Subject: Low driverless carrier for warehouse goods

We build warehouse equipment and sell it through dealers. Their customers want a low, flat-topped, driverless vehicle that carries crates between stations, among people. We expect to sell 200 a year.

It must carry 500 kg on a flat top of at least 600 x 600 mm, no higher than 340 mm. Crates are set down carelessly: allow for their centre of mass 80 mm off the middle and 450 mm above the top. Aisles are tight, so keep within 800 mm wide and 1,100 mm long, and let it turn round inside a 1.2 m circle. It should reach 1.3 m/s on the level, climb 4% ramps and cross 4 mm sills.

Sites are indoors, dry and clean; IP 20 will do. It runs on 48 V, draws at most 1,000 W in steady travel and lasts an 8-hour shift, moving about a third of the time and laden for half of that. It talks to the site over 2.4 and 5 GHz wireless. Freight is charged by weight, so aim for 150 kg empty.

It has to satisfy ISO 3691-4 and stop for people in either direction of travel. People all round should see and hear it. With a flat battery, two people must be able to move it laden. A dealer's fitter must be able to change a drive on site without hoisting the vehicle.

We are a sheet-metal and welding shop. There is no money for press tools or moulds, and our milling and grinding machines take nothing over 600 mm long. Works cost should stay near 14,000 euros, including everything we buy in.

Please send us a layout with your reasons.

Regards,
Product manager

---

## What the floor and the load ask

I allow 151 kg for the vehicle, so it weighs 651 kg laden, or 6.39 kN. With 2% rolling resistance, a 4% ramp takes 6.39 kN x 0.06 = 383 N. I size the running gear a little past the brief: load centre 100 mm off the middle and 500 mm above the deck, 5% ramps, 5 mm sills.

The harder question is grip. The drive wheels need enough weight on them when laden, without lifting an empty vehicle off its other wheels.

## Turning in 1.2 m, gripping on a ramp

| Choice | Option | Result |
|---|---|---|
| Steering | One steered drive wheel in front, fixed wheels 370 behind the middle | Far corner sweeps 2 x (749 + 135) = 1,768 mm; too wide |
| | Four omnidirectional wheels | Turns in place, but needs four drives; too dear |
| | **Two drive wheels at mid-length, four castors** | Sweeps 2 x (406 + 135) = 1,082 mm |
| Suspension | Six wheels fixed to the frame | At the foot of a 4% ramp the drive wheels hang 370 x 0.04 / 2 = 7 mm clear |
| | Drive wheels pressed down by springs | A full laden stop puts 427 N on each; at a friction of 0.4 that needs 1.07 kN each, 2.1 kN in all, and the empty vehicle weighs only 1.5 kN |
| | **Rockers and levers** | Wheel load grows with the payload |

On each side a rocker carries the drive wheel and the rear castor. A lever carries the front castor, and its tail presses on the rocker's nose through a rubber spring. Both castors therefore help to load the drive wheel.

With the load in the middle, the frame puts about 1.70 kN on each rocker pivot and 1.31 kN on each lever pivot. The front castor trails to 60 mm from its pivot and the spring sits 201 mm away, so the spring bears 1.31 x 60 / 261 = 0.30 kN. Moments about the rocker's pivot then give 1.12 kN at the drive wheel, plus about 0.1 kN for the drive's own weight.

Rockers move 2.5 degrees each way, which is 19 mm in all at the wheel. Levers move 3.5 degrees. Rubber buffers end both travels.

## Torque at the wheel

A 400 W servo motor turns each 150 mm wheel through a 16:1 planetary gearbox.

- **Speed:** 3,000 / 16 = 187.5 rpm, or 1.47 m/s.
- **Drive:** the 4% ramp needs 383 x 0.075 / 2 = 14.4 N m a wheel. The motor gives 1.27 x 16 = 20.3 N m, about 18 after losses.
- **Braking:** the spring brake holds 2 x 16 = 32 N m a wheel; a 4% slope asks 9.6.
- **Grip:** I cap the drive at 32 N m too. That is 427 N on 1.22 kN, a friction of 0.35, and it stops the laden vehicle at 1.31 m/s². With the load at one side the lighter wheel asks 0.6, all that a clean floor gives; the gentler braking asked for at the end has to ease that.
- **Bearings:** the gearbox takes 6 kN radially. I expect about 1.8 kN on a wheel with the load to one side.

## Pivots without machining the frame

The base is 958 mm long, too big for the shop's machines. The frame's accurate bores are therefore finished before welding. Four bosses are bored to 25.2 and welded in pairs on a mandrel. Two ground shafts, 24.92 in diameter and 532 long, run right across, and set screws hold them up against the bores.

A shaft is bent most by a front castor that bears 2.4 kN on a sill, with its wheel swivelled in to 130 mm from the middle. That is 92.5 mm inside the middle of the lever's inner bush: 222 N m on 1,519 mm³, or 146 MPa. That is less than half of C45's yield, 305 MPa when normalised.

## A deck that carries, a hood that covers

A 600 mm crate spans both long walls of the frame, which stand 400 mm apart. An 8 mm aluminium deck plate lies on their top edges and takes the load straight down. The hood over it is only 2 mm sheet. A hood that carried the load itself would need ribs, and could not come off as a light cover.

## Seeing out through a groove

Two safety scanners hang in opposite corners, front right and rear left. Each covers one end and one side. Four would close the last gap; to save their cost I leave two out, if trials allow it.

They look out 125 mm above the floor through a groove between skirt and hood, with 10 mm free above and below the plane. The castors sit inboard and low to stay out of it. Three levelling screws set each scanner. The aerial lies under an acrylic window, since steel would screen it.

## Materials and processes at 200 a year

| Pieces | Material | Process, and what it asks |
|---|---|---|
| Base, walls, arms, drive plates | S235, 5 to 15 | Laser; tabs and slots place the frame's plates for welding |
| Castor pads | S355, 15 | Laser; the stronger steel leaves margin for knocks on sills |
| Hood, skirt, battery tray and strap | DC01, 2 | Laser, fold or roll; bends of one sheet thickness |
| Deck plate | Aluminium 5052, 8 | Laser, countersunk; a third of steel's weight |
| Equipment tray, shelves | Aluminium 5052, 3 | Laser and fold; light, and leads heat away |
| Bosses, hubs | S235 | Turned and bored |
| Shafts | C45 | Sawn, tapped, ground |
| Windows, groove band, board covers | Acrylic, 3 | Laser, hot bend where curved; flexible glue lets them grow |

Motors, gearboxes, wheels, castors, sintered bushes, battery, scanners and controls are bought.

## Power and cables

The 48 V, 30 Ah battery sits low ahead of the motors. Contactor and fuses are on the left, safety controller and radio on the right. Front-bound cables run outside the long walls, so the battery lifts straight out. Motor leads hang in a free bow to follow the rockers. Only the stop buttons ride on the hood, and their two leads unplug from outside at the rear panel.

Flat acrylic covers lie over the corner lamps' boards and the control board. A corner lamp's bracket is 110 wide, like its board; at 84 it would leave 13 mm of the board's back bare at each end. To change the front scanner, the fitter takes off the lamp above it first.

## Building it and changing a drive

Weld and coat the frame; fit shafts, rockers, levers and castors. Scanners, lamps, battery and electronics follow, then the deck plate. The drives slide in from the sides. Skirt and hood come last, fixed from above.

Wheel, gearbox and motor share one drive plate. With hood and skirt off and that side jacked up, two plugs and four M10 screws free it. The deck plate stays on.

## Check against the brief

| Target | Verdict |
|---|---|
| 500 kg, centre 80 off and 450 up | Met by calculation for straight travel, as to tipping: an end lifts at 2.1 m/s² and a side at 1.8, and a full stop is 1.31; proof load to be tested |
| Top 600 x 600, height 340 | Met: 700 x 672, 305 high |
| 800 x 1,100 | Met: about 704 over the stop buttons and hanging service plug, 970 long |
| 1.2 m circle | Met: 1,082 mm |
| 1.3 m/s, 4% ramp | Met by calculation: 1.47 m/s; 14.4 of 18 N m |
| 4 mm sills | Missed from rest: both front castors need about 1.1 kN, the drives give 0.85. Rolling, to be tested. After a halt against a sill the vehicle backs off and takes a run, at a speed which that test has to give |
| 48 V; 1,000 W steady | Met by calculation: up 4% at 0.8 m/s, 383 x 0.8 = 306 W at the wheels, about 540 W with losses and electronics |
| 8 hours | To be tested: about 100 W for 8 hours and 165 W more for 2.7 hours of travel, 1,250 of 1,440 Wh. Aged to 80%, 1,152 Wh, the pack falls short: it must be larger, or be charged during the shift |
| IP 20 | Met by calculation: the bought units are housed. The body is open at wheels and scanners, but no 12.5 mm ball gets in beside a circuit board: the gaps are at most 10 mm under the covers, 9.4 between strip lamp and window and 6 behind the boards; the control board's leads pass 11 mm holes, and a bracket's notch with its lead in it leaves about 10 |
| Wireless | To be tested |
| 150 kg | Missed: about 151 kg estimated, before rear lamps, despite the aluminium carriers and the windows cut in the cross walls. More has to come off base and arms, or you must say whether the excess may stay. The deck plate is aluminium too: its 0.393 m², 8 mm thick, weighs 8.5 kg, where steel would weigh 24.7. A laden crate set down on one corner has to prove it |
| ISO 3691-4 | To be tested once braking is gentler; a stop from full speed now takes about 0.83 m on the level, and will then take more. Stopping for people, forward and in reverse, is part of that test |
| Seen and heard all round | Missed at the rear: no lamp there, only the sound of the loudspeaker in the front nose. Both rear corners must get lamps like the front ones, which adds boards, covers, windows and wiring; the stop buttons' leads cross those corners at window height and must run below. Their new way up to the rear panel, and that of the lamps' own leads, have to be worked out. Whether the loudspeaker is heard behind is to be tested |
| Moved with a flat battery | To be tested: one person holds the brake release, one pushes with about 150 N |
| Drive changed on site | Met: one side is jacked, nothing hoisted |
| No tools or moulds; 600 mm machines | Met: the acrylic is bent over simple forms, and the longest ground or milled piece is 532 mm |
| 14,000 euros | Not costed; two drives, two scanners and laser-cut sheet serve it, but quotes and shop hours have to be added up before release |

Some weak spots remain:

- A narrow wedge behind each drive wheel, at most 45 mm wide, is unseen. I can't leave it so: trials must show that ISO 3691-4's 70 mm test leg is found there, also in turns, or the other two corners need scanners.
- Reaching the battery means taking off hood and deck plate.

One more I can't accept. A full stop in the tightest curve, with the load on the outside, asks more grip than a clean floor's 0.6. On dust the wheels slip. Drives and brakes must stop the vehicle more gently, and the scanners' field must grow to match; laden tests on dust have to set both, and it may halt more often in tight aisles. Down a 5% ramp, a third less braking leaves (569 - 319) / 651 = 0.38 m/s²: 2.8 m from full speed, which leaves next to nothing of the scanners' 3 m for reacting, so the safety controller must hold ramps to 0.8 m/s, which takes 0.8 m. It reads only the wheels' speeds and can't tell a ramp by them, so it needs a safety-rated tilt sensor.

The model that follows has neither the gentler braking nor the tilt sensor nor the rear lamps yet. These three, the speed of the run at sills, the deck plate's trial and the other open points above hold up its release.

design.py (build123d, millimetres) builds the pieces and their assembly, and ends with product, the parts list, where each made piece names the folder of its shop programs. Its other words: bodies: what moves as one, the first standing still; joins: how the copies of a body hold; joints: a tree, each at 0 in the pose drawn; holds_by: the pair that keeps a setting, or hand, or load; stops: copies that meet at the end of a range; couples: gears, screws, belts and cables; rolls: how it runs on the floor; cables: drawn only; order: each copy with the way it comes from, and how far; show: about six seconds of the product at work; along: threaded on before the wire is fixed; bends: pressed aside as the other moves; carries: the load of its use; yearly: how many are made in a year; spec: the ratings, loads, sizes and flows of such a product; drives: what moves each axis; tools: tool points with their payload; unit: two parts of one bought reducer or screw. Part 1 of 4:

FILE: design.py
"""Low warehouse transfer vehicle for 500 kg: welded frame, sheet-steel body, two rockers that each carry a drive wheel and a rear castor, and two front castors on levers that are sprung against the rockers.

x runs across (the vehicle's left is +x), y along it (the front is -y). Walls of the frame and of the body
are drawn at their height above the floor.
"""
import math

from build123d import *
from build123d.topology import SkipClean


# ---------------------------------------------------------------- body
WIDTH = 680
HEIGHT = 305
DECK_L = 700  # flat top
NOSE = 135  # length of a nose, and radius of its corners
LENGTH = DECK_L + 2 * NOSE  # the rear nose is like the front one
SLOPE = 30
CORNER_X, CORNER_Y = WIDTH / 2 - NOSE, DECK_L / 2  # centres of the corners
CLEARANCE = 25  # under the skirt
GROOVE_LOW, GROOVE_HIGH, GROOVE_DEEP = 100, 135, 26
SKIN = 2  # sheet of hood and skirt, and its bend radius
SEAM = 0.4  # root gap of a butt seam
PLAY = 0.4  # of a tab in its slot
EDGE_BREAK, FINGERTIP = 0.3, 8  # cut edges of body and base that a hand meets, and openings over that width, are dressed by hand before the coat
HOOD_SCREWS = (568, 596)  # apart, across and along
RECESS = 25  # round a hood screw's head
CUP_D, CUP_H, CUP_FLOOR = 30, 12, 3
SHIM = 1  # under each cup and behind each rocker; changed for 0.5 to 1.5 to suit the welded frame
POCKET_L, POCKET_H, POCKET_DEEP, STOP_Z = 88, 48, 37, 238  # round a stop button
ACRYLIC = 3
LAMP_ANGLE = 53  # middle of a corner window, from the side
WINDOW_W, WINDOW_R = 136, 5  # seen square on
WINDOW_TOP, WINDOW_LOW = (225, 201, 190), (177, 165, 167)  # heights at the side, middle and front
PANE_W, PANE_TOP, PANE_LOW = 146, (235, 209, 197), 158
STRIP_L, STRIP_H, STRIP_Z = 336, 12, 56
STRIP_LAP = 6  # pane beyond its window
BAND_TOP = GROOVE_HIGH - 2  # the hood never lands on it
SCAN_GAP_LOW, SCAN_GAP_ANGLE = 115, 10  # the band is cut down from each scanner to mid-length, and round its nose to so far short of the far side
BAND_TAB_L, BAND_TAB_X, BAND_TAB_Y = 30, 110, 200
LEDGE_W, LEDGE_R, SOFFIT_W = 32, 96, GROOVE_DEEP - 1  # the ledge's inner corners lift past the scanners
TAB_T, TAB_W, TAB_H, TAB_FOOT, TAB_HOLE = 3, 20, 45, 50, 40  # angles that hold the skirt on the base; a driver reaches them from above, inside the ledge
TAB_X, TAB_Y, TAB_ROOM, TAB_R = 188, 261, 4, 9  # a foot's end is rounded, clear of the castor's swivel circle
TAB_WAY_X, TAB_WAY_Y = WIDTH / 2 - SKIN - TAB_FOOT - TAB_ROOM, TAB_Y - TAB_W / 2 - TAB_ROOM  # shelves and deck plate are notched for tab and driver
PANEL_L, PANEL_H, PANEL_T, PANEL_Y, PANEL_Z = 316, 80, 3, 430, 180  # the rear panel stands on the frame; hood and skirt lift past its controls
PANEL_SCREWS, PANEL_EARS, CONTROL_PITCH = (352, 50), 376, 40
CONTROLS = {name: CONTROL_PITCH * (k - 3) for k, name in enumerate(["left stop", "breaker", "charge", "power", "reset", "release", "right stop"])}
HATCH_L, HATCH_H, HATCH_DEEP = 340, 68, 50  # opening and pocket in the hood, before the rear panel
BREAKER, BREAKER_BOSS, BREAKER_HOLES, BREAKER_STUDS, BREAKER_STUD = (38, 64, 47), (34, 36), (19, 52), (19, 48), 12
HOOD_SOCKET_D, HOOD_SOCKET_DEEP, HOOD_PLUG_THREAD, HOOD_PLUG_RISE, HOOD_PLUG_L = 16, 16, 12, 36, 22  # IEC 61076-2-101 M12, for the stop buttons' leads
LEAD_D, LEAD_HOLE, LEAD_Z, CLIP, CLIP_RISE, CLIP_X, CLIP_Y = 5, 12, 200, 16, 5.5, 197, (70, 200, 335)  # those leads, clipped inside the hood
LEAD_Y, LEAD_BIGHT = 472, 32  # a lead's grommet in the pocket's cheek; the bight in which 100 of it hangs free before its plug
RADIO_WINDOW, RADIO_WINDOW_R, RADIO_WINDOW_AT, RADIO_LAP = (380, 90), 10, 78, 10  # in the rear nose: its middle down the slope, and the pane beyond it
USB_Y, USB_Z, USB_ANGLE = -342, 124, 18  # service lead, where it leaves the band
USB_STUB, USB_BEND = 8, 20  # lead inside the band; radius of its bend outside
STOP_HOLE, STOP_THREAD, STOP_COLLAR_D, STOP_COLLAR_H = 22.3, 22, 29.5, 20  # IEC 60947-5-1 panel hole
STOP_HEAD, STOP_RISE, STOP_TRAVEL, STOP_BARREL, STOP_DEEP = 35, 39, 5, 13, 47
BUTTON_D, BUTTON_DEEP, SOCKET_D, SOCKET_DEEP = 22, 30, 20, 24
STOP_BLOCKS, STOP_BLOCK = 3, 10  # opening contacts of a stop button, and their pitch
RELEASE_DEEP, RELEASE_BEZEL, RELEASE_TURN = 40, 5, 90
USB_HOLE, USB_CABLE, USB_GRIP_FIT = 8, 4, 0.4
USB_SHELL, USB_GRIP = (12, 4.5, 12), (16, 8, 17)  # USB-A

# ---------------------------------------------------------------- running gear
WHEEL_D, WHEEL_W, TREAD, TRACK = 150, 50, 12, 560
AXLE_Z = WHEEL_D / 2
RATIO = 16
CASTOR_X, CASTOR_Y, CASTOR_H = 155, 370, 97  # inboard of the scanners, and under their plane
CASTOR_D, CASTOR_W, CASTOR_TRAIL = 75, 42, 25  # for sills to 5 mm, taken rolling
CASTOR_PLATE, CASTOR_HOLES = (80, 100, 5), (60, 80)
# On each side a rocker carries drive wheel and rear castor, and a lever the front castor. The lever's tail bears on the rocker's nose through a
# rubber spring, so both castors load the drive wheel: it keeps 1.12 to 1.32 kN, laden, wherever braking or the load's place moves the weight along
# the vehicle. The springs take up a twisted floor; with 5 mm under one castor no drive wheel falls under 0.97 kN, and no castor bears over 2.4 kN.
# The 500 kg may stand 100 off the deck's middle, with its centre 500 above the deck. Drives and brakes put 32 N m a wheel to the floor at most,
# on a ramp too: 1.3 m/s2 laden on the level, where an end lifts at 2.1. That asks a friction of 0.4, and 0.6 with the load at one side.
PIVOT_Y, PIVOT_Z, PIVOT_D, PIVOT_FIT = 220, 90, 25, 0.08  # the shafts run free once the bushes have closed in their seats
LEVER_Y, LEVER_Z = -285, 67  # the levers' pivot: low, so that a front castor rises to a sill
PIVOTS = [(PIVOT_Y, PIVOT_Z), (LEVER_Y, LEVER_Z)]
ROCK = 2.5  # degrees each way: 19 mm of travel at a drive wheel; the foot or crest of a 5% ramp takes 1.5
SWING = 3.5  # the same of a lever, of which that ramp takes 3, laden; on the buffers every castor pad is still 4 under the scan plane
EDGE, CHAMFER = 0.5, 1  # lead-ins of seats and shafts; rims of caps
ARM_X, ARM_T = 220, 15  # inner face and thickness of rocker arms and levers
ARM_END, ARM_LOW, ARM_TOP, ARM_BELLY = 355, 80, 122, 32  # their castor ends; their depth under the pivots
TAIL_TOP, TAIL_LOW, TAIL_BUFFER_Y, TAIL_FLAT = 134, 94, -150, (-180, -132)  # a lever's tail, between its two buffers
DRIVE_X, DRIVE_BOSS_R = ARM_X + ARM_T, 54  # a drive plate's inner face, and its radius round the gearbox
DRIVE_HOLES = [(68, 90), (130, 90)]  # for the mill's fixture
SPLICE_Y, SPLICE_L, SPLICE_SCREWS, SPLICE_DOWELS = 130, 100, (50, 34), 72  # where a drive plate is screwed onto its rocker arm
SPLICE_DOWEL, STAND_DOWEL, DOWEL_PRESS, DOWEL_SLIP = (8, 24), (4, 10), 0.02, 0.03  # ISO 2338, in reamed holes
DOWEL_SLOT = 1.5  # the second dowel of a pair slips into a milled slot, so much longer than wide along the line of the two
SPRING_Y, SPRING_D, SPRING_H, SPRING_STUD, SPRING_SAG = -84, 40, 40, 23, 0.6  # 130 N/mm, 710 N for good; it bears 70 N empty, 310 to 490 laden
SEAT_W, SEAT_T, SEAT_Z, SEAT_TOE = 42, 8, 62, 14  # its seat, and the depth of the drive plate's toe under it
SPRING_TOP = SEAT_Z + SEAT_T + SPRING_H - SPRING_SAG
HUB_D, HUB_L, HUB_COLLAR_D, HUB_COLLAR_L = 45, 46, 52, 4
HUB_X = ARM_X - HUB_COLLAR_L
BUSH_D, BUSH_L, BUSH_FLANGE_D, BUSH_FLANGE_T, BUSH_PRESS, END_PLAY = 32, 20, 39, 3.5, 0.05, 0.3
SHAFT_L = 2 * (HUB_X + HUB_L + BUSH_FLANGE_T + END_PLAY)
SHAFT_THREAD = 20  # M10 in each end
CAP_D, CAP_T = 40, 6
PAD_L, PAD_W, PAD_T, PAD_TAB = 104, 84, 15, 28  # plate over a castor
PAD_ROOT, PAD_NECK = 58, 6  # its width on the arm, and how far that runs straight
PAD_TAB_Y = ARM_END - PAD_ROOT / 2
BUFFER_D, BUFFER_H, BUFFER_STUD = 25, 15, 10
GEAR_PILOT, GEAR_FLANGE_D, GEAR_FLANGE_T, GEAR_PCD, GEAR_SCREWS, GEAR_L = 70, 96, 7, 84, 6, 72
OUTPUT_D, OUTPUT_PCD, OUTPUT_Z = 50, 40, 50  # wheel flange ISO 9409-1-40-4-M6, and its face beyond the gearbox's seat
TAPER_BORE, TAPER_D, TAPER_W, TAPER_AT = 30, 55, 17, (-9, 20)  # two 32006, back to back, C 36 kN: the outer one bears 1.7 kN, laden
WHEEL_SPIGOT, WHEEL_WEB = 3, 10
WHEEL_DOWEL, WHEEL_DOWEL_OUT, WHEEL_DOWEL_PRESS = (6, 12), 5, 0.015  # ISO 2338: a light press in the wheel's cast iron; what stands out slips into the flange
WHEEL_SEAT = DRIVE_X + OUTPUT_Z - (TRACK - WHEEL_W) / 2  # the wheel is dished over the gearbox's nose
MOTOR_W, MOTOR_SPIGOT, MOTOR_PCD, MOTOR_SHAFT, MOTOR_FLANGE = 60, 50, 70, 14, 8  # 60 mm servo frame
MOTOR_L, BRAKE_L, ENCODER_L = 78, 32, 25
OUTLETS = {"motor": (0, 62, 18), "encoder": (16, 122, 12)}  # angled outlets of the motor's own leads: aside, behind the flange, across
OUTLET_H, OUTLET_L = 39, 16  # above the axis; toward the gearbox

# ---------------------------------------------------------------- frame
PLATE = 5  # base and walls
BASE_TOP = CLEARANCE + PLATE
BASE_INSET, WHEEL_BAY_X, WHEEL_BAY_L, DRIVE_BAY_L, CASTOR_ROOM = 6, 212, 160, 224, 72
DECK_W, DECK_PLATE_L, DECK_T = 606, 690, 8
DECK_SINK, DECK_HEAD = 18.4, 17.92  # takes an ISO 10642 M8 head, just under the face
FRAME_TOP = HEIGHT - SKIN - DECK_T
WALL_X, WALL_FOOT_Y, WALL_TAB_Y, WALL_TAB_L = 200, 262, 150, 40  # a long wall's inner face
WALL_TOE_Y, WALL_WAIST_Y, WALL_WAIST_Z = 312, 290, 91  # its toe round the levers' pivot; its waist, where the castor pads pass
ARCH_W, ARCH_TOP = 96, 144  # over a gearbox and the motor's leads
HORN_Y, HORN_LOW = 362, 130  # a long wall's ends pass over the castor pads
CROSS_Y, CROSS_LOW = 278, 105  # a cross wall's inner face, and its lower edge, over the levers' shaft
CROSS_OUT = CROSS_Y + PLATE
CROSS_STEP_X, CROSS_ARM_LOW, CROSS_END_LOW = 252, 138, 166  # room for a rocker or lever
CUP_Z, CUP_ROOM = HEIGHT - SKIN - CUP_H, 3  # a cross wall is cut down under each of the hood's cups
LAP_Z = 200  # where the walls' half laps meet
GROMMET_D, GROMMET_BORE, GROMMET_Z = 40, 32, 252
TIE_HOLE, TIE_AT = 6, 32  # each side of a grommet, for the ties that relieve its cables
WALL_GROMMETS = {"drive": 190, "motor": 85, "fore": 0}
WALL_TIES = (100, 24, -145)  # holes for the leads that run forward outside the battery's bay: apart along and up, and their middle
CROSS_GROMMET_X, SIDE_GROMMET_X, HORN_GROMMET_Y = 90, 237, -318
DECK_POST, DECK_POST_H, HOOD_POST, HOOD_POST_H, POST_THREAD = 25, 50, 30, 70, 22
DECK_SCREWS = (2 * WALL_X - DECK_POST, 2 * CROSS_Y - DECK_POST)
BOSS_D, BOSS_L, BOSS_SPIGOT, BOSS_SCREW, KEY_HOLE = 45, 16, 35, 9, 10  # a boss stands inside its long wall, with the spigot through it
BOSS_BORE = PIVOT_D + 0.2  # finished before welding; each pair is welded on one mandrel, on the spigots only
BOSS_DROP = (BOSS_BORE - PIVOT_D + PIVOT_FIT) / 2  # set screws from below hold the shaft up against the bores, as the load does
BOSS_SPIGOT_L = HUB_X - BUSH_FLANGE_T - END_PLAY - SHIM - WALL_X
BUFFER_X, ARM_MIDDLE = 240, ARM_X + ARM_T / 2  # of the buffers over the drive plates; of the others and the springs
BRACKET_L, BRACKET_W, BRACKET_T, BRACKET_TAB, BRACKET_ASIDE = 37, 60, 10, 20, 15  # carries a buffer on a long wall, so far off its middle
BEAM_Y, BEAM_W, BEAM_T, BEAM_L = -35, 30, 12, 2 * BUFFER_X + BUFFER_D  # carries the buffers over both drive plates, through both long walls
LUG_L, LUG_W, LUG_TAB = 26, 24, 14  # carries the tray
CROSS_WINDOW, CROSS_WINDOW_Z, WINDOW_CORNER = (220, 70), 170, 25  # lightens a cross wall
SPRING_WINDOW, SPRING_WINDOW_Z = (80, 40), 90  # in a long wall: room for the spring to bulge
DECK_NOTCH, HAND_HOLE, HAND_HOLES = (62, POCKET_L + 16), (100, 30), 440
DECK_CUP_ROOM = CUP_D + 4

DRIVE_TOP = AXLE_Z + DRIVE_BOSS_R
ARM_BUFFER_Y = CROSS_OUT + BRACKET_W / 2 + BRACKET_ASIDE


def buffer_seat(pivot, travel, y, edge, over=1):
    """The height at which a buffer hangs (or stands, with over = -1), so that an arm's edge meets its far rim at the end of the travel."""
    reach, angle = abs(y - pivot[0]) + BUFFER_D / 2 - 1, math.radians(travel)
    return pivot[1] + (over * reach * math.sin(angle) + edge - pivot[1]) / math.cos(angle) + over * BUFFER_H


BEAM_Z = buffer_seat(PIVOTS[0], ROCK, BEAM_Y, DRIVE_TOP)
BRACKETS = [(y, buffer_seat(pivot, travel, y, edge, over), over) for pivot, travel, y, edge, over in (  # over a rocker's end; over and under a lever's tail
    (PIVOTS[0], ROCK, ARM_BUFFER_Y, ARM_TOP, 1), (PIVOTS[1], SWING, TAIL_BUFFER_Y, TAIL_TOP, 1), (PIVOTS[1], SWING, TAIL_BUFFER_Y, TAIL_LOW, -1))]

# ---------------------------------------------------------------- electrics
BATTERY, BATTERY_Y = (300, 190, 180), -153
HANDLE_L, HANDLE_H, HANDLE_BAR, HANDLES = 120, 42, 10, 116  # two on the pack, clear of its strap
STRAP_W, STRAP_FOOT, STRAP_SCREWS, FOAM, SQUEEZE = 60, 38, (352, 36), 12, 4
STRAP_SPAN = BATTERY[0] + 3
BATTERY_LIP = 25
ALU = 3  # tray and shelves
TRAY_W, TRAY_L, TRAY_Y, TRAY_Z, TRAY_LIP, TRAY_SCREWS = 392, 208, 146, 148, 20, (374, 160)
SHELF_L, SHELF_W, SHELF_Z, SHELF_LIP, SHELF_SCREW_Z = 544, 97, 172, 40, 198
SHELF_SCREW_Y = (-255, -60, 60, 255)
BOX_X, BOX_Y, BOX, BOX_HOLES = 260, 165, (74, 130, 34), (50, 146)  # drives, converter and radio on the shelves
SHELF_GROMMET_X = 238  # the motor's leads come up here
AERIAL_L, AERIAL_THREAD, AERIAL_STUD, AERIAL_EAR, AERIAL_UNDER = 55, 8, 12, 18, 15  # it lies on an ear of the rear panel, so far under the rear nose's window
AERIAL_Y = CORNER_Y + RADIO_WINDOW_AT * math.cos(math.radians(SLOPE)) - AERIAL_UNDER * math.sin(math.radians(SLOPE))
AERIAL_Z = HEIGHT - SKIN - RADIO_WINDOW_AT * math.sin(math.radians(SLOPE)) - AERIAL_UNDER * math.cos(math.radians(SLOPE))
COMPUTER_AT, COMPUTER, COMPUTER_HOLES = (-75, 198), (170, 90, 48), (184, 70)
EAR_T, PLUG_H = 3, 8  # a box's mounting ears; a plug above its socket
RAIL_Y, RAIL_L, RAIL_W, RAIL_H, RAIL_SCREWS = 93, 380, 35, 7.5, 363  # EN 60715 TH 35-7.5
MODULE_L, MODULE_SHOULDER, MODULE_H, MODULE_ROW = 84, 44, 62, 32
MODULES = {"Contactor": 45, "Precharge relay": 18, "Fuse block": 96, "Release unit": 45, "Safety controller": 135}  # widths, from the left
RAIL_CLAMP = 8
PCB, STANDOFF = 1.6, 8
LAMP_GAP, CONTROL_GAP, COVER_HOLE = 2, 10, 11  # between a board and its cover, and round the control board's leads: too narrow for a 12.5 mm ball
CONTROL_BOARD_AT, CONTROL_BOARD, CONTROL_BOARD_HOLES = (110, 200), (110, 70), (100, 60)
LAMP_BOARD, LAMP_BOARD_HOLES, LAMP_Z = (110, 24), 70, 198
LAMP_BRACKET_R, LAMP_FOOT_R, LAMP_FOOT_W, LAMP_SCREW_R, LAMP_SCREWS = 68, 48, LAMP_BOARD[0], 56, 30  # from the corner's centre; the bracket covers its board's back, and ends clear of a skirt tab
STRIP_BOARD, STRIP_BOARD_HOLES, STRIP_PLUG_X = (320, 16), 140, 122
STRIP_BRACKET_Y, STRIP_FOOT, STRIP_SCREWS, STRIP_SCREW_AT = -463, 20, 240, 12.5
WASHER = (10, 5.3, 1)  # ISO 7089 M5
PLUG_NOTCH, LAMP_NOTCH_H = 20, 14  # in a lamp's bracket
# The scanners hang in the front right and rear left corners. Each sees 262 degrees, along one end and one side; the wedge behind its drive wheel is 45 wide at most, too narrow for a leg.
SCANNER_R, SCANNER_W, SCANNER_BASE, SCANNER_H, SCANNER_PLANE = 61, 80, 36, 80, 51  # from the corner's centre; heights from its seat
SCAN_Z = (SCAN_GAP_LOW + GROOVE_HIGH) / 2  # midway between band and hood
SCANNER_HOLES = [(x, s * y) for x, y in ((21, 20), (-23, 30)) for s in (1, -1)]
SCANNER_PLUG_X, SCANNER_PLUGS, SCANNER_PLUG_D = -26, 18, 14
STAND_T, STAND_X, STAND_W, STAND_FLANGE, STAND_SCREWS, STAND_SCREW_H = 5, 242, 60, 38, 34, 26  # carries a corner lamp, from a cross wall
SCANNER_STAND_X, SCANNER_STAND_W, STAND_DOWELS, STAND_ROOM = 253, 82, 66, 3  # the same for a scanner; it is dowelled, and cut back round the scanner
# A scanner hangs from a plate on three levelling screws, from the corner's centre. A turn of the outer one rolls it 0.7 degrees, the inner two pitch it.
# It is set level within 0.2 degrees and to its height, by 1.5 mm each way at each screw; nuts then lock the screws in stand and plate.
LEVELLERS, LEVEL_GAP, LEVEL_RIM = [(16, -44), (16, -4), (80, -24)], 13, 9
STAND_Z = SCAN_Z + SCANNER_PLANE
SPEAKER_AT, SPEAKER_W, SPEAKER_HOLES, SPEAKER_H = (0, -365), 66, 53, 33
GRILLE_HOLE, GRILLE_PITCH = 13, 18
CLINCH_HOLE, STANDOFF_HOLE = 5.4, 4.2  # for clinch nuts M4 and standoffs M3
CLEAR = {3: 3.4, 4: 4.5, 5: 5.5, 6: 6.6, 8: 9, 10: 11}  # clearance holes
PITCH = {3: 0.5, 4: 0.7, 5: 0.8, 6: 1, 8: 1.25, 10: 1.5}


def row(y, pitch, *names):
    """Sockets side by side, from the left."""
    return {name: (pitch * ((len(names) - 1) / 2 - k), y) for k, name in enumerate(names)}


# Terminals and sockets: x and y on each unit's top
PORTS = {
    "Servo drive": {name: (0, 18 * (k - 3)) for k, name in enumerate(["motor", "encoder", "monitor", "brake", "safety", "bus", "power"])},
    "Converter": {"in": (0, -20), "out": (0, 20)},
    "Radio": {"power": (0, 30), "net": (0, -5), "aerial": (0, -45)},
    "Computer": row(0, 16, "lamps", "service", "left drive", "power", "rear scanner", "battery", "safety", "front scanner", "radio", "right drive"),
    "Contactor": row(MODULE_ROW, 11, "in", "logic", "feed") | row(-MODULE_ROW, 14, "coil", "out", "bypass"),  # the first row is the main contact's battery side; out and bypass are its other
    "Precharge relay": row(MODULE_ROW, 8, "feed", "coil") | row(-MODULE_ROW, 0, "bypass"),
    "Fuse block": row(MODULE_ROW, 13, "left drive", "0 V", "logic", "lamps", "computer", "safety", "right drive") | row(-MODULE_ROW, 18, "48 V", "converter", "24 V", "radio", "release"),
    "Release unit": row(MODULE_ROW, 14, "left drive", "switch", "right drive") | row(-MODULE_ROW, 11, "left stop", "power", "inhibit", "right stop"),
    "Safety controller": row(MODULE_ROW, 13, "left drive", "rear scanner", "left stop", "power", "pilot", "reset", "release", "net", "right stop", "right drive")
    | row(-MODULE_ROW, 22, "left encoder", "inhibit", "coil", "precharge", "right encoder", "front scanner"),
    "Control board": {"power": (-38, 26), "bus": (-16, 26), "speaker": (-36, -26), "right lamp": (-12, -26), "strip": (12, -26), "left lamp": (36, -26)},
    "Battery": {"charge": (80, 70), "switch": (-90, 70), "bus": (-120, 70)},
}
MAIN_PLUG_AT, MAIN_PLUG, MAIN_SOCKET = (125, 60), (37, 48, 16), (30, 16, 18)  # quick-release plug on the battery

LOW = (Align.CENTER, Align.CENTER, Align.MIN)
HIGH = (Align.CENTER, Align.CENTER, Align.MAX)
SIDES, ENDS = (1, -1), (-1, 1)  # left, right; front, rear
FROM_LEFT, FROM_FRONT = Plane.YZ, Plane.XZ  # sketch planes of the long and the cross walls


# ================================================================ shared sketches and features
def grid(across, along, x=0, y=0):
    """The four corners of a pattern of holes."""
    return [(x + i * across / 2, y + j * along / 2) for j in (-1, 1) for i in SIDES]


def ring_of(diameter, count, start=0):
    return [(diameter / 2 * math.cos(a), diameter / 2 * math.sin(a)) for a in (math.radians(start + 360 * k / count) for k in range(count))]


def plan(inset):
    """The body's outline from above, so far inside its skin."""
    with BuildSketch() as outline:
        RectangleRounded(WIDTH - 2 * inset, LENGTH - 2 * inset, NOSE - inset)
    return outline.sketch


def folded(points, thickness):
    """Section of a sheet with square bends of one thickness' radius: points trace one face, and the metal lies to their left."""
    corners = [Vector(p) for p in points]
    lefts = [Vector(0, 0, 1).cross(b - a).normalized() for a, b in zip(corners, corners[1:])]
    shifts = [lefts[0], *(a + b for a, b in zip(lefts, lefts[1:])), lefts[-1]]
    other = [p + shift * thickness for p, shift in zip(corners, shifts)]
    outside = [a.cross(b).Z > 0 for a, b in zip(lefts, lefts[1:])]
    with BuildSketch() as section:
        with BuildLine():
            FilletPolyline(*corners, radius=[thickness * (2 if out else 1) for out in outside])
            FilletPolyline(*other, radius=[thickness * (1 if out else 2) for out in outside])
            Line(corners[0], other[0])
            Line(corners[-1], other[-1])
        make_face()
    return section.sketch


def dowel_seats(size, first, second):
    """What slips over a pair of dowels that lie along x: a hole places the piece, and a slot keeps it from turning."""
    with BuildSketch() as seats:
        with Locations(first):
            Circle((size + DOWEL_SLIP) / 2)
        with Locations(second):
            SlotCenterToCenter(DOWEL_SLOT, size + DOWEL_SLIP)
    return seats.sketch


def tapped_hole(size, depth):
    """What drill and tap take out below z = 0: thread, three pitches of core hole, and the drill's point."""
    core, floor = (size - PITCH[size]) / 2, depth + 3 * PITCH[size]
    with BuildPart() as hole:
        with BuildSketch(Plane.XZ):
            Polygon((0, 0), (0, -floor - 0.6 * core), (core, -floor), (core, -depth), (size / 2, -depth), (size / 2, 0), align=None)
        revolve(axis=Axis.Z)
    return hole.part


def rims(shape, radius):
    return shape.edges().filter_by(GeomType.CIRCLE).filter_by(lambda e: abs(e.radius - radius) < 1e-4).sort_by(Axis.Z)


def dressed(blank, edges):
    """A cut sheet with those edges broken."""
    with BuildPart() as sheet:
        add(blank)
        chamfer(edges(sheet.part), EDGE_BREAK)
    return sheet.part


def open_rims(face):
    """The edges of a face's outline and of its openings that take a fingertip."""
    return [edge for wire in face.wires() for size in (wire.bounding_box().size,) if min(size.X, size.Y) > FINGERTIP for edge in wire.edges()]


# ================================================================ hood
WINDOW_VIEW = Plane(origin=(0, 0, 0), x_dir=Vector(0, -1, 0).rotate(Axis.Z, -LAMP_ANGLE), z_dir=Vector(-1, 0, 0).rotate(Axis.Z, -LAMP_ANGLE))
NOSE_PLANE = Plane.XY.rotated((SLOPE, 0, 0))
NOSE_EDGE_Z = HEIGHT - SKIN - NOSE * math.tan(math.radians(SLOPE))  # top of an end wall


def window_prism(width, top, low, radius=0):
    """A corner window's outline, drawn out from the corner's centre."""
    with BuildPart() as prism:
        with BuildSketch(WINDOW_VIEW) as outline:
            with BuildLine():
                upper = ThreePointArc(*zip((-width / 2, 0, width / 2), top))
                lower = ThreePointArc(*zip((-width / 2, 0, width / 2), low)) if len(set(low)) > 1 else Line((-width / 2, low[0]), (width / 2, low[0]))
                Line(upper @ 0, lower @ 0)
                Line(upper @ 1, lower @ 1)
            make_face()
            if radius:
                fillet(outline.vertices(), radius)
        extrude(amount=2 * NOSE, dir=-WINDOW_VIEW.z_dir)
    return prism.part


def corner_face(radius):
    """The front left corner's face, about its centre."""
    with BuildLine(Plane.XY.offset(GROOVE_HIGH)) as arc:
        CenterArc((0, 0), radius, -90, 90)
    return Face.extrude(arc.edge(), (0, 0, HEIGHT - GROOVE_HIGH))


def end_wall(window, rim_break=0):
    """A nose's rolled wall; y = 0 is the deck's end. Its edges stand square to the sheet."""
    face = corner_face(NOSE).split(Plane((0, 0, HEIGHT - SKIN), z_dir=NOSE_PLANE.z_dir), keep=Keep.BOTTOM)
    with SkipClean():
        if window:
            face = face.cut(window_prism(WINDOW_W, WINDOW_TOP, WINDOW_LOW, WINDOW_R))
        rolled = thicken(Pos(CORNER_X, 0) * face.face(), amount=SKIN, clean=False)
        if rim_break:
            rolled = chamfer(rolled.faces().sort_by(SortBy.AREA)[-1].inner_wires()[0].edges(), rim_break)
    with BuildPart() as wall:
        add(rolled)
        mirror(about=Plane.YZ)
        with Locations((0, SKIN / 2 - NOSE, GROOVE_HIGH)):
            Box(2 * CORNER_X, SKIN, NOSE_EDGE_Z - GROOVE_HIGH, align=LOW)
    return wall.part


def wall_rims(wall):
    """The outer edge of an end wall's foot, and the rim of its hatch. Its top and ends are welded seams."""
    foot = wall.edges().group_by(Axis.Z)[0]
    outer = [edge for edge in foot for p in (edge @ 0.5,) if math.hypot(max(abs(p.X) - CORNER_X, 0), p.Y) > NOSE - EDGE_BREAK]
    return [*outer, *(edge for wire in wall.faces().sort_by(Axis.Y)[0].inner_wires() for edge in wire.edges())]


def front_wall_blank():
    return end_wall(window=True)


def make_front_wall():
    return dressed(end_wall(window=True, rim_break=EDGE_BREAK), wall_rims)


def rear_wall_blank():
    with BuildPart() as wall:
        add(end_wall(window=False))
        with BuildSketch(FROM_FRONT):
            with Locations((0, PANEL_Z)):
                RectangleRounded(HATCH_L, HATCH_H, SKIN)
        extrude(amount=2 * NOSE, mode=Mode.SUBTRACT)
    return wall.part


def make_rear_wall():
    return dressed(rear_wall_blank(), wall_rims)


def make_panel_pocket():
    """Roof and cheeks between the rear wall, at z = 0, and the rear panel. It is open below, so that it lifts off the controls."""
    x, y = HATCH_L / 2, HATCH_H / 2
    with BuildPart() as pocket:
        with BuildSketch():
            add(folded([(-x, -y), (-x, y), (x, y), (x, -y)], SKIN))
        extrude(amount=-HATCH_DEEP)
        with BuildSketch(FROM_LEFT):
            with Locations((LEAD_Z - PANEL_Z, LEAD_Y + SKIN - LENGTH / 2)):
                Circle(LEAD_HOLE / 2)
        extrude(amount=HATCH_L, both=True, mode=Mode.SUBTRACT)
    return pocket.part


def hood_top_blank():
    half = WIDTH / 2
    with BuildPart() as top:
        with BuildSketch(FROM_FRONT):
            add(folded([(half, GROOVE_HIGH), (half, HEIGHT), (-half, HEIGHT), (-half, GROOVE_HIGH)], SKIN))
        extrude(amount=DECK_L / 2, both=True)
        with Locations(*[(x, y, HEIGHT) for x, y in grid(*HOOD_SCREWS)]):
            Hole(RECESS / 2)
        with BuildSketch(FROM_LEFT):
            with Locations((0, STOP_Z)):
                RectangleRounded(POCKET_L, POCKET_H, 1)
        extrude(amount=WIDTH, both=True, mode=Mode.SUBTRACT)
    return top.part


def make_hood_top():
    def open_edges(top):
        """Both sides' feet, and the rims of pockets and recesses. Its ends are welded seams."""
        sides, deck = [top.faces().sort_by(Axis.X)[k] for k in (0, -1)], top.faces().sort_by(Axis.Z)[-1]
        return [*(side.edges().sort_by(Axis.Z)[0] for side in sides), *(edge for face in (*sides, deck) for wire in face.inner_wires() for edge in wire.edges())]

    return dressed(hood_top_blank(), open_edges)


def panel_rims(panel):
    """A nose panel's upper edges, but for its seam with the deck."""
    return panel.faces().sort_by(Axis.Z)[-1].edges().sort_by(Axis.Y)[:-1]


def nose_panel_blank():
    slant = NOSE / math.cos(math.radians(SLOPE))
    with BuildPart() as panel:
        with BuildSketch():
            Rectangle(2 * CORNER_X, 2 * slant)
            with GridLocations(2 * CORNER_X, 0, 2, 1):
                Ellipse(NOSE, slant)
            Rectangle(2 * WIDTH, WIDTH, align=(Align.CENTER, Align.MIN), mode=Mode.SUBTRACT)
        extrude(amount=SKIN)
    return panel.part


def make_nose_panel():
    return dressed(nose_panel_blank(), panel_rims)


def tail_panel_blank():
    """The rear nose's top, with the opening over the aerial."""
    with BuildPart() as panel:
        add(nose_panel_blank())
        with BuildSketch():
            with Locations((0, -RADIO_WINDOW_AT)):
                RectangleRounded(*RADIO_WINDOW, RADIO_WINDOW_R)
        extrude(amount=SKIN, mode=Mode.SUBTRACT)
    return panel.part


def make_tail_panel():
    return dressed(tail_panel_blank(), panel_rims)


def make_aerial_window():
    with BuildPart() as pane:
        with BuildSketch():
            RectangleRounded(*(side + 2 * RADIO_LAP for side in RADIO_WINDOW), RADIO_WINDOW_R + RADIO_LAP)
        extrude(amount=-ACRYLIC)
    return pane.part


def make_soffit():  # the groove's ceiling
    with BuildPart() as soffit:
        with BuildSketch():
            add(plan(SKIN))
            add(plan(SOFFIT_W), mode=Mode.SUBTRACT)
        extrude(amount=SKIN)
    return soffit.part


def make_button_box():
    """The pocket round a stop button; z = 0 is its back, on the button's side."""
    rim = POCKET_DEEP - SKIN
    with BuildPart() as box:
        for plane, span, wide in ((FROM_FRONT, POCKET_L, POCKET_H), (FROM_LEFT, POCKET_H, POCKET_L)):
            half = span / 2 + SKIN
            with BuildSketch(plane):
                add(folded([(-half, rim), (-half, -SKIN), (half, -SKIN), (half, rim)], SKIN))
            extrude(amount=wide / 2 - 1.5 * SKIN, both=True)
            with BuildSketch(plane):  # above the relief, the walls widen to close the corners
                with Locations(*[(s * (half - SKIN / 2), 1.5 * SKIN) for s in SIDES]):
                    Rectangle(SKIN, rim - 1.5 * SKIN, align=(Align.CENTER, Align.MIN))
            extrude(amount=wide / 2 - PLAY, both=True)
        Hole(STOP_HOLE / 2)
    return box.part


def make_screw_cup():
    with BuildPart() as cup:
        Cylinder(CUP_D / 2, CUP_H, align=LOW)
        with Locations((0, 0, CUP_H)):
            CounterBoreHole(CLEAR[10] / 2, RECESS / 2, CUP_H - CUP_FLOOR)
        chamfer(rims(cup, CUP_D / 2)[0], CHAMFER)
    return cup.part


def make_left_window():
    with BuildPart() as pane:
        thicken((corner_face(NOSE - SKIN) & window_prism(PANE_W, PANE_TOP, (PANE_LOW,) * 3)).face(), amount=ACRYLIC)
    return pane.part


def make_right_window():
    with BuildPart() as pane:
        mirror(make_left_window(), about=Plane.YZ)
    return pane.part


# ================================================================ skirt and groove
def skirt_blank():
    high = GROOVE_LOW - SKIN - CLEARANCE
    with BuildPart() as skirt:
        with BuildSketch(Plane.XY.offset(CLEARANCE)):
            add(plan(0))
            add(plan(SKIN), mode=Mode.SUBTRACT)
            Rectangle(SEAM, LENGTH, align=(Align.CENTER, Align.MIN), mode=Mode.SUBTRACT)  # welded seam at the rear
        extrude(amount=high)
        with BuildSketch(FROM_FRONT):
            with Locations((0, STRIP_Z)):
                SlotOverall(STRIP_L, STRIP_H)
        extrude(amount=LENGTH, mode=Mode.SUBTRACT)
    return skirt.part


def make_skirt():
    def open_edges(skirt):
        """Both edges of its foot, and the strip window's rim. Its top and ends are welded seams."""
        foot, front = skirt.faces().sort_by(Axis.Z)[0], skirt.faces().sort_by(Axis.Y)[0]
        return [*foot.edges().filter_by(lambda e: e.length > 2 * SKIN), *front.inner_wires()[0].edges()]

    return dressed(skirt_blank(), open_edges)


def band_tabs(play):
    """The tabs of the band's front half, from above."""
    middle = GROOVE_DEEP + ACRYLIC / 2
    with BuildSketch() as tabs:
        with Locations(*[(s * (WIDTH / 2 - middle), -BAND_TAB_Y) for s in SIDES]):
            Rectangle(ACRYLIC + play, BAND_TAB_L + 4 * play)
        with Locations(*[(s * BAND_TAB_X, middle - LENGTH / 2) for s in SIDES]):
            Rectangle(BAND_TAB_L + 4 * play, ACRYLIC + play)
    return tabs.sketch


def ledge_blank():
    with BuildPart() as ledge:
        with BuildSketch():
            add(plan(0))
            RectangleRounded(WIDTH - 2 * LEDGE_W, LENGTH - 2 * LEDGE_W, LEDGE_R, mode=Mode.SUBTRACT)
            RectangleRounded(WIDTH - 2 * (GROOVE_DEEP + ACRYLIC), WHEEL_BAY_L, 2, mode=Mode.SUBTRACT)  # room for the wheels
            for turn in (0, 180):
                add(band_tabs(2 * PLAY), rotation=turn, mode=Mode.SUBTRACT)
        extrude(amount=-SKIN)
    return ledge.part


def make_ledge():
    return dressed(ledge_blank(), lambda ledge: open_rims(ledge.faces().sort_by(Axis.Z)[-1]))


def make_rear_band():
    """Half of the dark band in the groove."""
    with BuildPart() as band:
        with BuildSketch():
            add(plan(GROOVE_DEEP))
            add(plan(GROOVE_DEEP + ACRYLIC), mode=Mode.SUBTRACT)
            with Locations((0, -PLAY)):
                Rectangle(WIDTH, LENGTH, align=(Align.CENTER, Align.MIN), mode=Mode.SUBTRACT)
        extrude(amount=BAND_TOP - GROOVE_LOW)
        extrude(band_tabs(0), amount=-SKIN)
        with BuildSketch(Plane.XY.offset(SCAN_GAP_LOW - GROOVE_LOW)):  # the scanner looks out here, hidden by the hood's edge
            start = -CORNER_Y - NOSE * math.tan(math.radians(SCAN_GAP_ANGLE))
            Polygon((0, 0), (-WIDTH / 2, 0), (-WIDTH / 2, -LENGTH), (WIDTH / 2, -LENGTH), (WIDTH / 2, start), (CORNER_X, -CORNER_Y), align=None)
        extrude(amount=BAND_TOP, mode=Mode.SUBTRACT)
    return band.part


def make_front_band():
    with BuildPart() as band:
        add(make_rear_band())
        with BuildSketch(FROM_LEFT):
            with Locations((USB_Y, USB_Z - GROOVE_LOW)):
                Circle(USB_HOLE / 2)
        extrude(amount=WIDTH, mode=Mode.SUBTRACT)
    return band.part


def make_strip_window():
    with BuildPart() as pane:
        with BuildSketch():
            RectangleRounded(STRIP_L + 2 * STRIP_LAP, STRIP_H + 2 * STRIP_LAP, 5)
        extrude(amount=-ACRYLIC)
    return pane.part


def make_skirt_tab():  # x = 0 lies on the skirt
    with BuildPart() as tab:
        with BuildSketch(FROM_FRONT):
            add(folded([(-TAB_FOOT, 0), (0, 0), (0, TAB_H)], TAB_T))
        extrude(amount=TAB_W / 2, both=True)
        fillet(tab.edges().filter_by(Axis.Z).group_by(Axis.X)[0], TAB_R)
        with Locations((-TAB_HOLE, 0)):
            Hole(CLEAR[6] / 2)  # wide, to centre the skirt by
    return tab.part


TAB_PLACES = [*(Location((s * (WIDTH / 2 - SKIN), e * TAB_Y, BASE_TOP), (0, 0, 90 - 90 * s)) for e in (-1, 1) for s in SIDES),
              *(Location((s * TAB_X, e * (LENGTH / 2 - SKIN), BASE_TOP), (0, 0, 90 * e)) for e in (-1, 1) for s in SIDES)]
TAB_FIXINGS = [tuple((place * Pos(-TAB_HOLE, 0)).position)[:2] for place in TAB_PLACES]

# ================================================================ frame
LAMP_STAND_FIXINGS, STAND_FIXINGS, STAND_PINS = ([(x + s * apart / 2, STAND_Z + STAND_SCREW_H) for s in SIDES]
                                                 for x, apart in ((STAND_X, STAND_SCREWS), (SCANNER_STAND_X, STAND_SCREWS), (SCANNER_STAND_X, STAND_DOWELS)))
CROSS_THREADS = [*LAMP_STAND_FIXINGS, *((-x, z) for x, z in STAND_FIXINGS), *grid(*PANEL_SCREWS, y=PANEL_Z)]
CROSS_PINS = [(-x, z) for x, z in STAND_PINS]
STRIP_FIXINGS = [(s * STRIP_SCREWS / 2, STRIP_BRACKET_Y + STRIP_SCREW_AT) for s in SIDES]
STRAP_FIXINGS = grid(*STRAP_SCREWS, y=BATTERY_Y)
SPEAKER_FIXINGS = grid(SPEAKER_HOLES, SPEAKER_HOLES, *SPEAKER_AT)
BASE_THREADS = {3: SPEAKER_FIXINGS, 5: TAB_FIXINGS + STRIP_FIXINGS + STRAP_FIXINGS}
TRAY_FIXINGS = grid(*TRAY_SCREWS, y=TRAY_Y)
LUG_HOLE = WALL_X - TRAY_SCREWS[0] / 2
SHELF_FIXINGS = [(y, SHELF_SCREW_Z) for y in SHELF_SCREW_Y]
CASTOR_PLACES = grid(2 * CASTOR_X, 2 * CASTOR_Y)  # front left, front right, rear left, rear right
SET_SCREWS = [(s * (WALL_X - BOSS_SCREW), y) for y, _ in PIVOTS for s in SIDES]


def base_plate_blank():
    with BuildPart() as base:
        with BuildSketch() as outline:
            add(plan(BASE_INSET))
            with Locations(*[(s * (WHEEL_BAY_X + NOSE), 0) for s in SIDES]):  # the drives slide in from the sides
                RectangleRounded(2 * NOSE, DRIVE_BAY_L, 10, mode=Mode.SUBTRACT)
            fillet([v for v in outline.vertices() if abs(v.X) > TRACK / 2 and abs(v.Y) < DRIVE_BAY_L], 5)
            with Locations(*CASTOR_PLACES):  # the castors' swivel circles
                Circle(CASTOR_ROOM, mode=Mode.SUBTRACT)
            with Locations(*grid(2 * WALL_X + PLATE, 2 * WALL_TAB_Y)):
                Rectangle(PLATE + PLAY, WALL_TAB_L + PLAY, mode=Mode.SUBTRACT)
            with Locations(SPEAKER_AT):  # the loudspeaker's grille
                with Locations((0, 0), *ring_of(2 * GRILLE_PITCH, 6)):
                    Circle(GRILLE_HOLE / 2, mode=Mode.SUBTRACT)
            with Locations(*SET_SCREWS):  # for their key
                Circle(KEY_HOLE / 2, mode=Mode.SUBTRACT)
            for size, places in BASE_THREADS.items():
                with Locations(*places):
                    Circle(size / 2, mode=Mode.SUBTRACT)
        extrude(amount=-PLATE)
    return base.part


def make_base_plate():
    return dressed(base_plate_blank(), lambda base: [edge for face in base.faces().filter_by(Plane.XY) for edge in open_rims(face)])


def cable_way():
    with BuildSketch() as way:
        Circle(GROMMET_D / 2)
        with GridLocations(2 * TIE_AT, 0, 2, 1):
            Circle(TIE_HOLE / 2)
    return way.sketch


def make_long_wall():
    """x runs along the vehicle, y up."""
    with BuildPart() as wall:
        with BuildSketch():
            end = [(WALL_WAIST_Y, WALL_WAIST_Z), (WALL_WAIST_Y, HORN_LOW), (HORN_Y, HORN_LOW), (HORN_Y, LAP_Z), (DECK_PLATE_L / 2, FRAME_TOP)]
            Polygon((-WALL_TOE_Y, BASE_TOP), (WALL_FOOT_Y, BASE_TOP), *end, *((-y, z) for y, z in end[::-1]), (-WALL_TOE_Y, WALL_WAIST_Z), align=None)
            with Locations(*[(e * WALL_TAB_Y, BASE_TOP) for e in SIDES]):
                Rectangle(WALL_TAB_L, 2 * PLATE - 1)
            with Locations(*[(e * (CROSS_Y + PLATE / 2), LAP_Z) for e in SIDES]):
                Rectangle(PLATE + PLAY, LAP_Z, align=(Align.CENTER, Align.MIN), mode=Mode.SUBTRACT)
            RectangleRounded(ARCH_W, 2 * ARCH_TOP, WINDOW_CORNER, mode=Mode.SUBTRACT)
            with Locations(*[(y, z - BOSS_DROP) for y, z in PIVOTS]):
                Circle((BOSS_SPIGOT + PLAY) / 2, mode=Mode.SUBTRACT)
            with Locations((SPRING_Y, SPRING_WINDOW_Z)):
                SlotOverall(*SPRING_WINDOW, rotation=90, mode=Mode.SUBTRACT)
            with Locations((BEAM_Y, BEAM_Z + (BEAM_T - PLAY) / 2)):  # the beam bears on the slot's top
                Rectangle(BEAM_W + PLAY, BEAM_T + PLAY, mode=Mode.SUBTRACT)
            with Locations(*[(y - BRACKET_ASIDE, z + over * BRACKET_T / 2) for y, z, over in BRACKETS]):
                Rectangle(BRACKET_TAB + PLAY, BRACKET_T + PLAY, mode=Mode.SUBTRACT)
            with Locations(*[(y, TRAY_Z - PLATE / 2) for x, y in TRAY_FIXINGS if x > 0]):
                Rectangle(LUG_TAB + PLAY, PLATE + PLAY, mode=Mode.SUBTRACT)
            with Locations(*[(y, GROMMET_Z) for y in WALL_GROMMETS.values()], Location((HORN_GROMMET_Y, GROMMET_Z), 90)):
                add(cable_way(), mode=Mode.SUBTRACT)
            with Locations(*grid(*WALL_TIES, GROMMET_Z)):
                Circle(TIE_HOLE / 2, mode=Mode.SUBTRACT)
            with Locations(*SHELF_FIXINGS):
                Circle(5 / 2, mode=Mode.SUBTRACT)
        extrude(amount=PLATE)
    return wall.part

def make_cross_wall():
    """x runs across the vehicle, y up."""
    end, step = (HOOD_SCREWS[0] + HOOD_POST) / 2, (HOOD_SCREWS[0] - CUP_D) / 2 - CUP_ROOM
    with BuildPart() as wall:
        with BuildSketch():
            Polygon((0, CROSS_LOW), (WALL_X, CROSS_LOW), (WALL_X, CROSS_ARM_LOW), (CROSS_STEP_X, CROSS_ARM_LOW), (end, CROSS_END_LOW),
                    (end, CUP_Z - CUP_ROOM), (step, CUP_Z - CUP_ROOM), (step, FRAME_TOP), (0, FRAME_TOP), align=None)
            with Locations((WALL_X + PLATE / 2, LAP_Z)):
                Rectangle(PLATE + PLAY, LAP_Z, align=(Align.CENTER, Align.MAX), mode=Mode.SUBTRACT)
            with Locations((CROSS_GROMMET_X, GROMMET_Z), Location((SIDE_GROMMET_X, GROMMET_Z), 90)):
                add(cable_way(), mode=Mode.SUBTRACT)
            mirror(about=Plane.YZ)
            with Locations((0, CROSS_WINDOW_Z)):
                RectangleRounded(*CROSS_WINDOW, WINDOW_CORNER, mode=Mode.SUBTRACT)
            with Locations(*CROSS_THREADS):
                Circle(5 / 2, mode=Mode.SUBTRACT)
            with Locations(*CROSS_PINS):
                Circle((STAND_DOWEL[0] - DOWEL_PRESS) / 2, mode=Mode.SUBTRACT)
        extrude(amount=PLATE)
    return wall.part


def make_stop_bracket():
    """x = 0 lies on the long wall; the right ones are turned over."""
    with BuildPart() as bracket:
        with BuildSketch() as outline:
            Rectangle(BRACKET_L, BRACKET_W, align=(Align.MIN, Align.CENTER))
            fillet(outline.vertices().group_by(Axis.X)[-1], 8)
            Rectangle(2 * PLATE, BRACKET_TAB)
            with Locations((ARM_MIDDLE - WALL_X - PLATE, BRACKET_ASIDE)):
                Circle(6 / 2, mode=Mode.SUBTRACT)
        extrude(amount=BRACKET_T / 2, both=True)
    return bracket.part


def make_stop_beam():
    """z runs across the vehicle, y up."""
    with BuildPart() as beam:
        Box(BEAM_W, BEAM_T, BEAM_L)
        with BuildSketch(FROM_FRONT):
            with GridLocations(0, 2 * BUFFER_X, 1, 2):
                Circle(6 / 2)
        extrude(amount=BEAM_T, both=True, mode=Mode.SUBTRACT)
    return beam.part


def make_tray_lug():
    """x = 0 lies on the long wall."""
    with BuildPart() as lug:
        with BuildSketch() as outline:
            Rectangle(LUG_L, LUG_W, align=(Align.MIN, Align.CENTER))
            fillet(outline.vertices().group_by(Axis.X)[-1], 5)
            Rectangle(2 * PLATE - 1, LUG_TAB)
            with Locations((LUG_HOLE, 0)):
                Circle(5 / 2, mode=Mode.SUBTRACT)
        extrude(amount=-PLATE)
    return lug.part


def post(width, height, thread):
    with BuildPart() as bar:
        Box(width, width, height, align=HIGH)
        add(tapped_hole(thread, POST_THREAD), mode=Mode.SUBTRACT)
    return bar.part


def make_deck_post():
    return post(DECK_POST, DECK_POST_H, 8)


def make_hood_post():
    return post(HOOD_POST, HOOD_POST_H, 10)


def make_pivot_boss():
    with BuildPart() as boss:
        Cylinder(BOSS_D / 2, BOSS_L, align=LOW)
        Cylinder(BOSS_SPIGOT / 2, BOSS_SPIGOT_L, align=HIGH)
        Hole(BOSS_BORE / 2)
        chamfer([rims(boss, BOSS_SPIGOT / 2)[0], rims(boss, BOSS_D / 2)[-1], *rims(boss, BOSS_BORE / 2)], EDGE)
        with BuildSketch(Plane.ZX):  # set screw
            with Locations((BOSS_SCREW, 0)):
                Circle(6 / 2)
        extrude(amount=BOSS_D, mode=Mode.SUBTRACT)
    return boss.part


def make_deck_plate():
    with BuildPart() as deck:
        with BuildSketch() as outline:
            Rectangle(DECK_W, DECK_PLATE_L)
            with GridLocations(DECK_W, 0, 2, 1):  # the stop buttons pass here when the hood is lowered
                Rectangle(2 * DECK_NOTCH[0], DECK_NOTCH[1], mode=Mode.SUBTRACT)
            fillet(outline.vertices(), 10)
            with Locations(*grid(HOOD_SCREWS[0] + DECK_CUP_ROOM, HOOD_SCREWS[1])):  # and the hood's cups here
                SlotCenterToCenter(DECK_CUP_ROOM, DECK_CUP_ROOM, mode=Mode.SUBTRACT)
            with Locations(*grid(DECK_W, HOOD_SCREWS[1] / 2 + TAB_WAY_Y)):  # and the skirt's tabs here
                RectangleRounded(DECK_W - 2 * TAB_WAY_X, HOOD_SCREWS[1] / 2 - TAB_WAY_Y, TAB_ROOM, mode=Mode.SUBTRACT)
            with GridLocations(0, HAND_HOLES, 1, 2):
                SlotOverall(*HAND_HOLE, mode=Mode.SUBTRACT)
        extrude(amount=-DECK_T)
        with Locations(*grid(*DECK_SCREWS)):
            CounterSinkHole(CLEAR[8] / 2, DECK_SINK / 2, counter_sink_angle=90)
    return deck.part


# ================================================================ rockers and levers
SPLICE_FIXINGS = grid(*SPLICE_SCREWS, SPLICE_Y, PIVOT_Z)
SPLICE_PINS = [(SPLICE_Y + e * SPLICE_DOWELS / 2, PIVOT_Z) for e in ENDS]


def arm_openings(pivot, end):
    """For the hub and for the castor pad, which bears on its slot's top."""
    with BuildSketch() as openings:
        with Locations(pivot):
            Circle((HUB_D + PLAY) / 2)
        with Locations((end * PAD_TAB_Y, CASTOR_H + (PAD_T - PLAY) / 2)):
            Rectangle(PAD_TAB + PLAY, PAD_T + PLAY)
    return openings.sketch


def make_rocker_arm():
    """x runs along the vehicle, y up."""
    start, belly = SPLICE_Y - SPLICE_L / 2, PIVOT_Z - ARM_BELLY
    with BuildPart() as arm:
        with BuildSketch() as outline:
            Polygon((start, belly), (PIVOT_Y + ARM_BELLY, belly), (ARM_END, ARM_LOW), (ARM_END, ARM_TOP), (start, ARM_TOP), align=None)
            fillet(outline.vertices(), 8)
            add(arm_openings(PIVOTS[0], 1), mode=Mode.SUBTRACT)
            with Locations(*SPLICE_FIXINGS):
                Circle(10 / 2, mode=Mode.SUBTRACT)
            with Locations(*SPLICE_PINS):
                Circle((SPLICE_DOWEL[0] - DOWEL_PRESS) / 2, mode=Mode.SUBTRACT)
        extrude(amount=ARM_T)
    return arm.part


def make_drive_plate():
    """A rocker's nose. It comes off sideways with wheel, gearbox and motor on it. x runs along the vehicle, y up."""
    end, belly, toe = SPLICE_Y + SPLICE_L / 2, PIVOT_Z - ARM_BELLY, SPRING_Y - SEAT_W / 2
    with BuildPart() as plate:
        with BuildSketch():
            with BuildLine():
                boss = CenterArc((0, AXLE_Z), DRIVE_BOSS_R, 250, 50)
                FilletPolyline(boss @ 1, (end - SPLICE_L, belly), (end, belly), (end, ARM_TOP), (0, DRIVE_TOP), (-DRIVE_BOSS_R, DRIVE_TOP),
                               (-DRIVE_BOSS_R, SEAT_Z), (toe, SEAT_Z), (toe, SEAT_Z - SEAT_TOE), boss @ 0, radius=[40, 8, 8, 100, 5, 3, 1, 5])
            make_face()
            for diameter, places in ((CLEAR[10], SPLICE_FIXINGS), (CLEAR[6], DRIVE_HOLES)):
                with Locations(*places):
                    Circle(diameter / 2, mode=Mode.SUBTRACT)
            add(dowel_seats(SPLICE_DOWEL[0], *SPLICE_PINS), mode=Mode.SUBTRACT)
            with Locations((0, AXLE_Z)):
                Circle(GEAR_PILOT / 2, mode=Mode.SUBTRACT)
                with PolarLocations(GEAR_PCD / 2, GEAR_SCREWS):
                    Circle(5 / 2, mode=Mode.SUBTRACT)
        extrude(amount=ARM_T)
        chamfer(rims(plate, GEAR_PILOT / 2), EDGE)
    return plate.part


def make_spring_seat():
    with BuildPart() as plate:
        with BuildSketch():
            RectangleRounded(SEAT_W, SEAT_W, 4)
        extrude(amount=SEAT_T)
    return plate.part


def make_castor_lever():
    """A front castor at one end, the spring under the other. x runs along the vehicle, y up."""
    belly, tip = LEVER_Z - ARM_BELLY, SPRING_Y + SPRING_D / 2
    with BuildPart() as lever:
        with BuildSketch() as outline:
            Polygon((-ARM_END, ARM_LOW), (LEVER_Y - HUB_D / 2, belly), (LEVER_Y + HUB_D / 2, belly), *((y, TAIL_LOW) for y in TAIL_FLAT),
                    (tip - SEAT_W, SPRING_TOP), (tip, SPRING_TOP), (tip, TAIL_TOP), (TAIL_FLAT[0], TAIL_TOP), (LEVER_Y, ARM_TOP), (-ARM_END, ARM_TOP), align=None)
            fillet([v for v in outline.vertices() if v.X < tip - 1 or v.Y > ARM_TOP], 8)
            add(arm_openings(PIVOTS[1], -1), mode=Mode.SUBTRACT)
        extrude(amount=ARM_T)
        with BuildSketch(FROM_FRONT):  # for the spring's stud
            with Locations((SPRING_Y, ARM_T / 2)):
                Circle(8 / 2)
        extrude(amount=-TAIL_TOP, mode=Mode.SUBTRACT)
    return lever.part


def make_rocker_hub():
    with BuildPart() as hub:
        Cylinder(HUB_D / 2, HUB_L, align=LOW)
        Cylinder(HUB_COLLAR_D / 2, HUB_COLLAR_L, align=LOW)
        Hole(BUSH_D / 2)
        chamfer([rims(hub, HUB_D / 2)[-1], rims(hub, HUB_COLLAR_D / 2)[0], *rims(hub, BUSH_D / 2)], EDGE)
    return hub.part


def make_castor_pad():
    """It reaches in from a rocker arm or lever, and is cut back round the scanner. The origin lies over the castor; it is turned over to suit its corner."""
    x, y, root, neck = PAD_W / 2, PAD_L / 2, ARM_X - CASTOR_X, ARM_END - CASTOR_Y
    with BuildPart() as pad:
        with BuildSketch() as outline:
            Polygon((-x, -y), (0, neck - PAD_ROOT), (root, neck - PAD_ROOT), (root, neck), (root - PAD_NECK, neck), (x, neck + root - PAD_NECK - x), (x, y), (-x, y), align=None)
            fillet([v for v in outline.vertices() if v.X < root - 1], 8)
            with Locations((root, PAD_TAB_Y - CASTOR_Y)):
                Rectangle(2 * (ARM_T - 1), PAD_TAB)
            with Locations(*grid(*CASTOR_HOLES)):
                Circle(8 / 2, mode=Mode.SUBTRACT)
        extrude(amount=PAD_T / 2, both=True)
    return pad.part


def make_pivot_shaft():
    with BuildPart() as shaft:
        Cylinder((PIVOT_D - PIVOT_FIT) / 2, SHAFT_L)
        chamfer(shaft.edges().filter_by(GeomType.CIRCLE), EDGE)
        with Locations(Pos(0, 0, SHAFT_L / 2), Location((0, 0, -SHAFT_L / 2), (180, 0, 0))):
            add(tapped_hole(10, SHAFT_THREAD), mode=Mode.SUBTRACT)
    return shaft.part


def make_pivot_cap():
    with BuildPart() as cap:
        Cylinder(CAP_D / 2, CAP_T, align=LOW)
        chamfer(rims(cap, CAP_D / 2)[-1], CHAMFER)
        Hole(CLEAR[10] / 2)
    return cap.part


def make_bush():
    with BuildPart() as bush:
        Cylinder((BUSH_D + BUSH_PRESS) / 2, BUSH_L - BUSH_FLANGE_T, align=HIGH)
        Cylinder(BUSH_FLANGE_D / 2, BUSH_FLANGE_T, align=LOW)
        Hole(PIVOT_D / 2)
        chamfer([rims(bush, (BUSH_D + BUSH_PRESS) / 2)[0], *rims(bush, PIVOT_D / 2)], 0.6)
    return bush.part


def rubber_stop(diameter, height, stud, stud_length):
    """A rubber cylinder, bonded to a steel disc with a stud."""
    with BuildPart() as rubber:
        Cylinder(diameter / 2, height, align=LOW)
        fillet(rims(rubber, diameter / 2)[-1], 1)
        Cylinder(stud / 2, stud_length, align=HIGH)
    return rubber.part


def make_buffer():
    return rubber_stop(BUFFER_D, BUFFER_H, 6, BUFFER_STUD)


def make_rubber_spring():
    return rubber_stop(SPRING_D, SPRING_H, 8, SPRING_STUD)


# ================================================================ drive units, bought
# z points out along the axle; a gearbox's origin is its seat on the rocker, a motor's is its flange.
RUNNING = 0.05  # between a shaft and the bearing drawn round it
KEY = 5
GEAR_NOSE, GEAR_SEAL = OUTPUT_Z - 6, TAPER_AT[1] + TAPER_W + 1  # the housing's end, and the start of the seal's seat
SUN_SCREW = Location((MOTOR_SHAFT / 2 + 6, 0, 10.5 - GEAR_L), (0, 90, 0))  # top of the set screw in the sun's hub


def tube(outer, inner, start, end):
    with BuildPart() as ring:
        with BuildSketch(Plane.XY.offset(start)):
            Circle(outer / 2)
            Circle(inner / 2, mode=Mode.SUBTRACT)
        extrude(amount=end - start)
    return ring.part


def motor_section(relieved):
    """The square frame; behind the flange its corners are hollowed for the screws and their key."""
    with BuildSketch() as section:
        Rectangle(MOTOR_W, MOTOR_W)
        Circle(MOTOR_PCD / 2 + 5, mode=Mode.INTERSECT)
        if relieved:
            with PolarLocations(MOTOR_PCD / 2 + 4, 4, start_angle=45):
                Circle(9.5, mode=Mode.SUBTRACT)
    return section.sketch
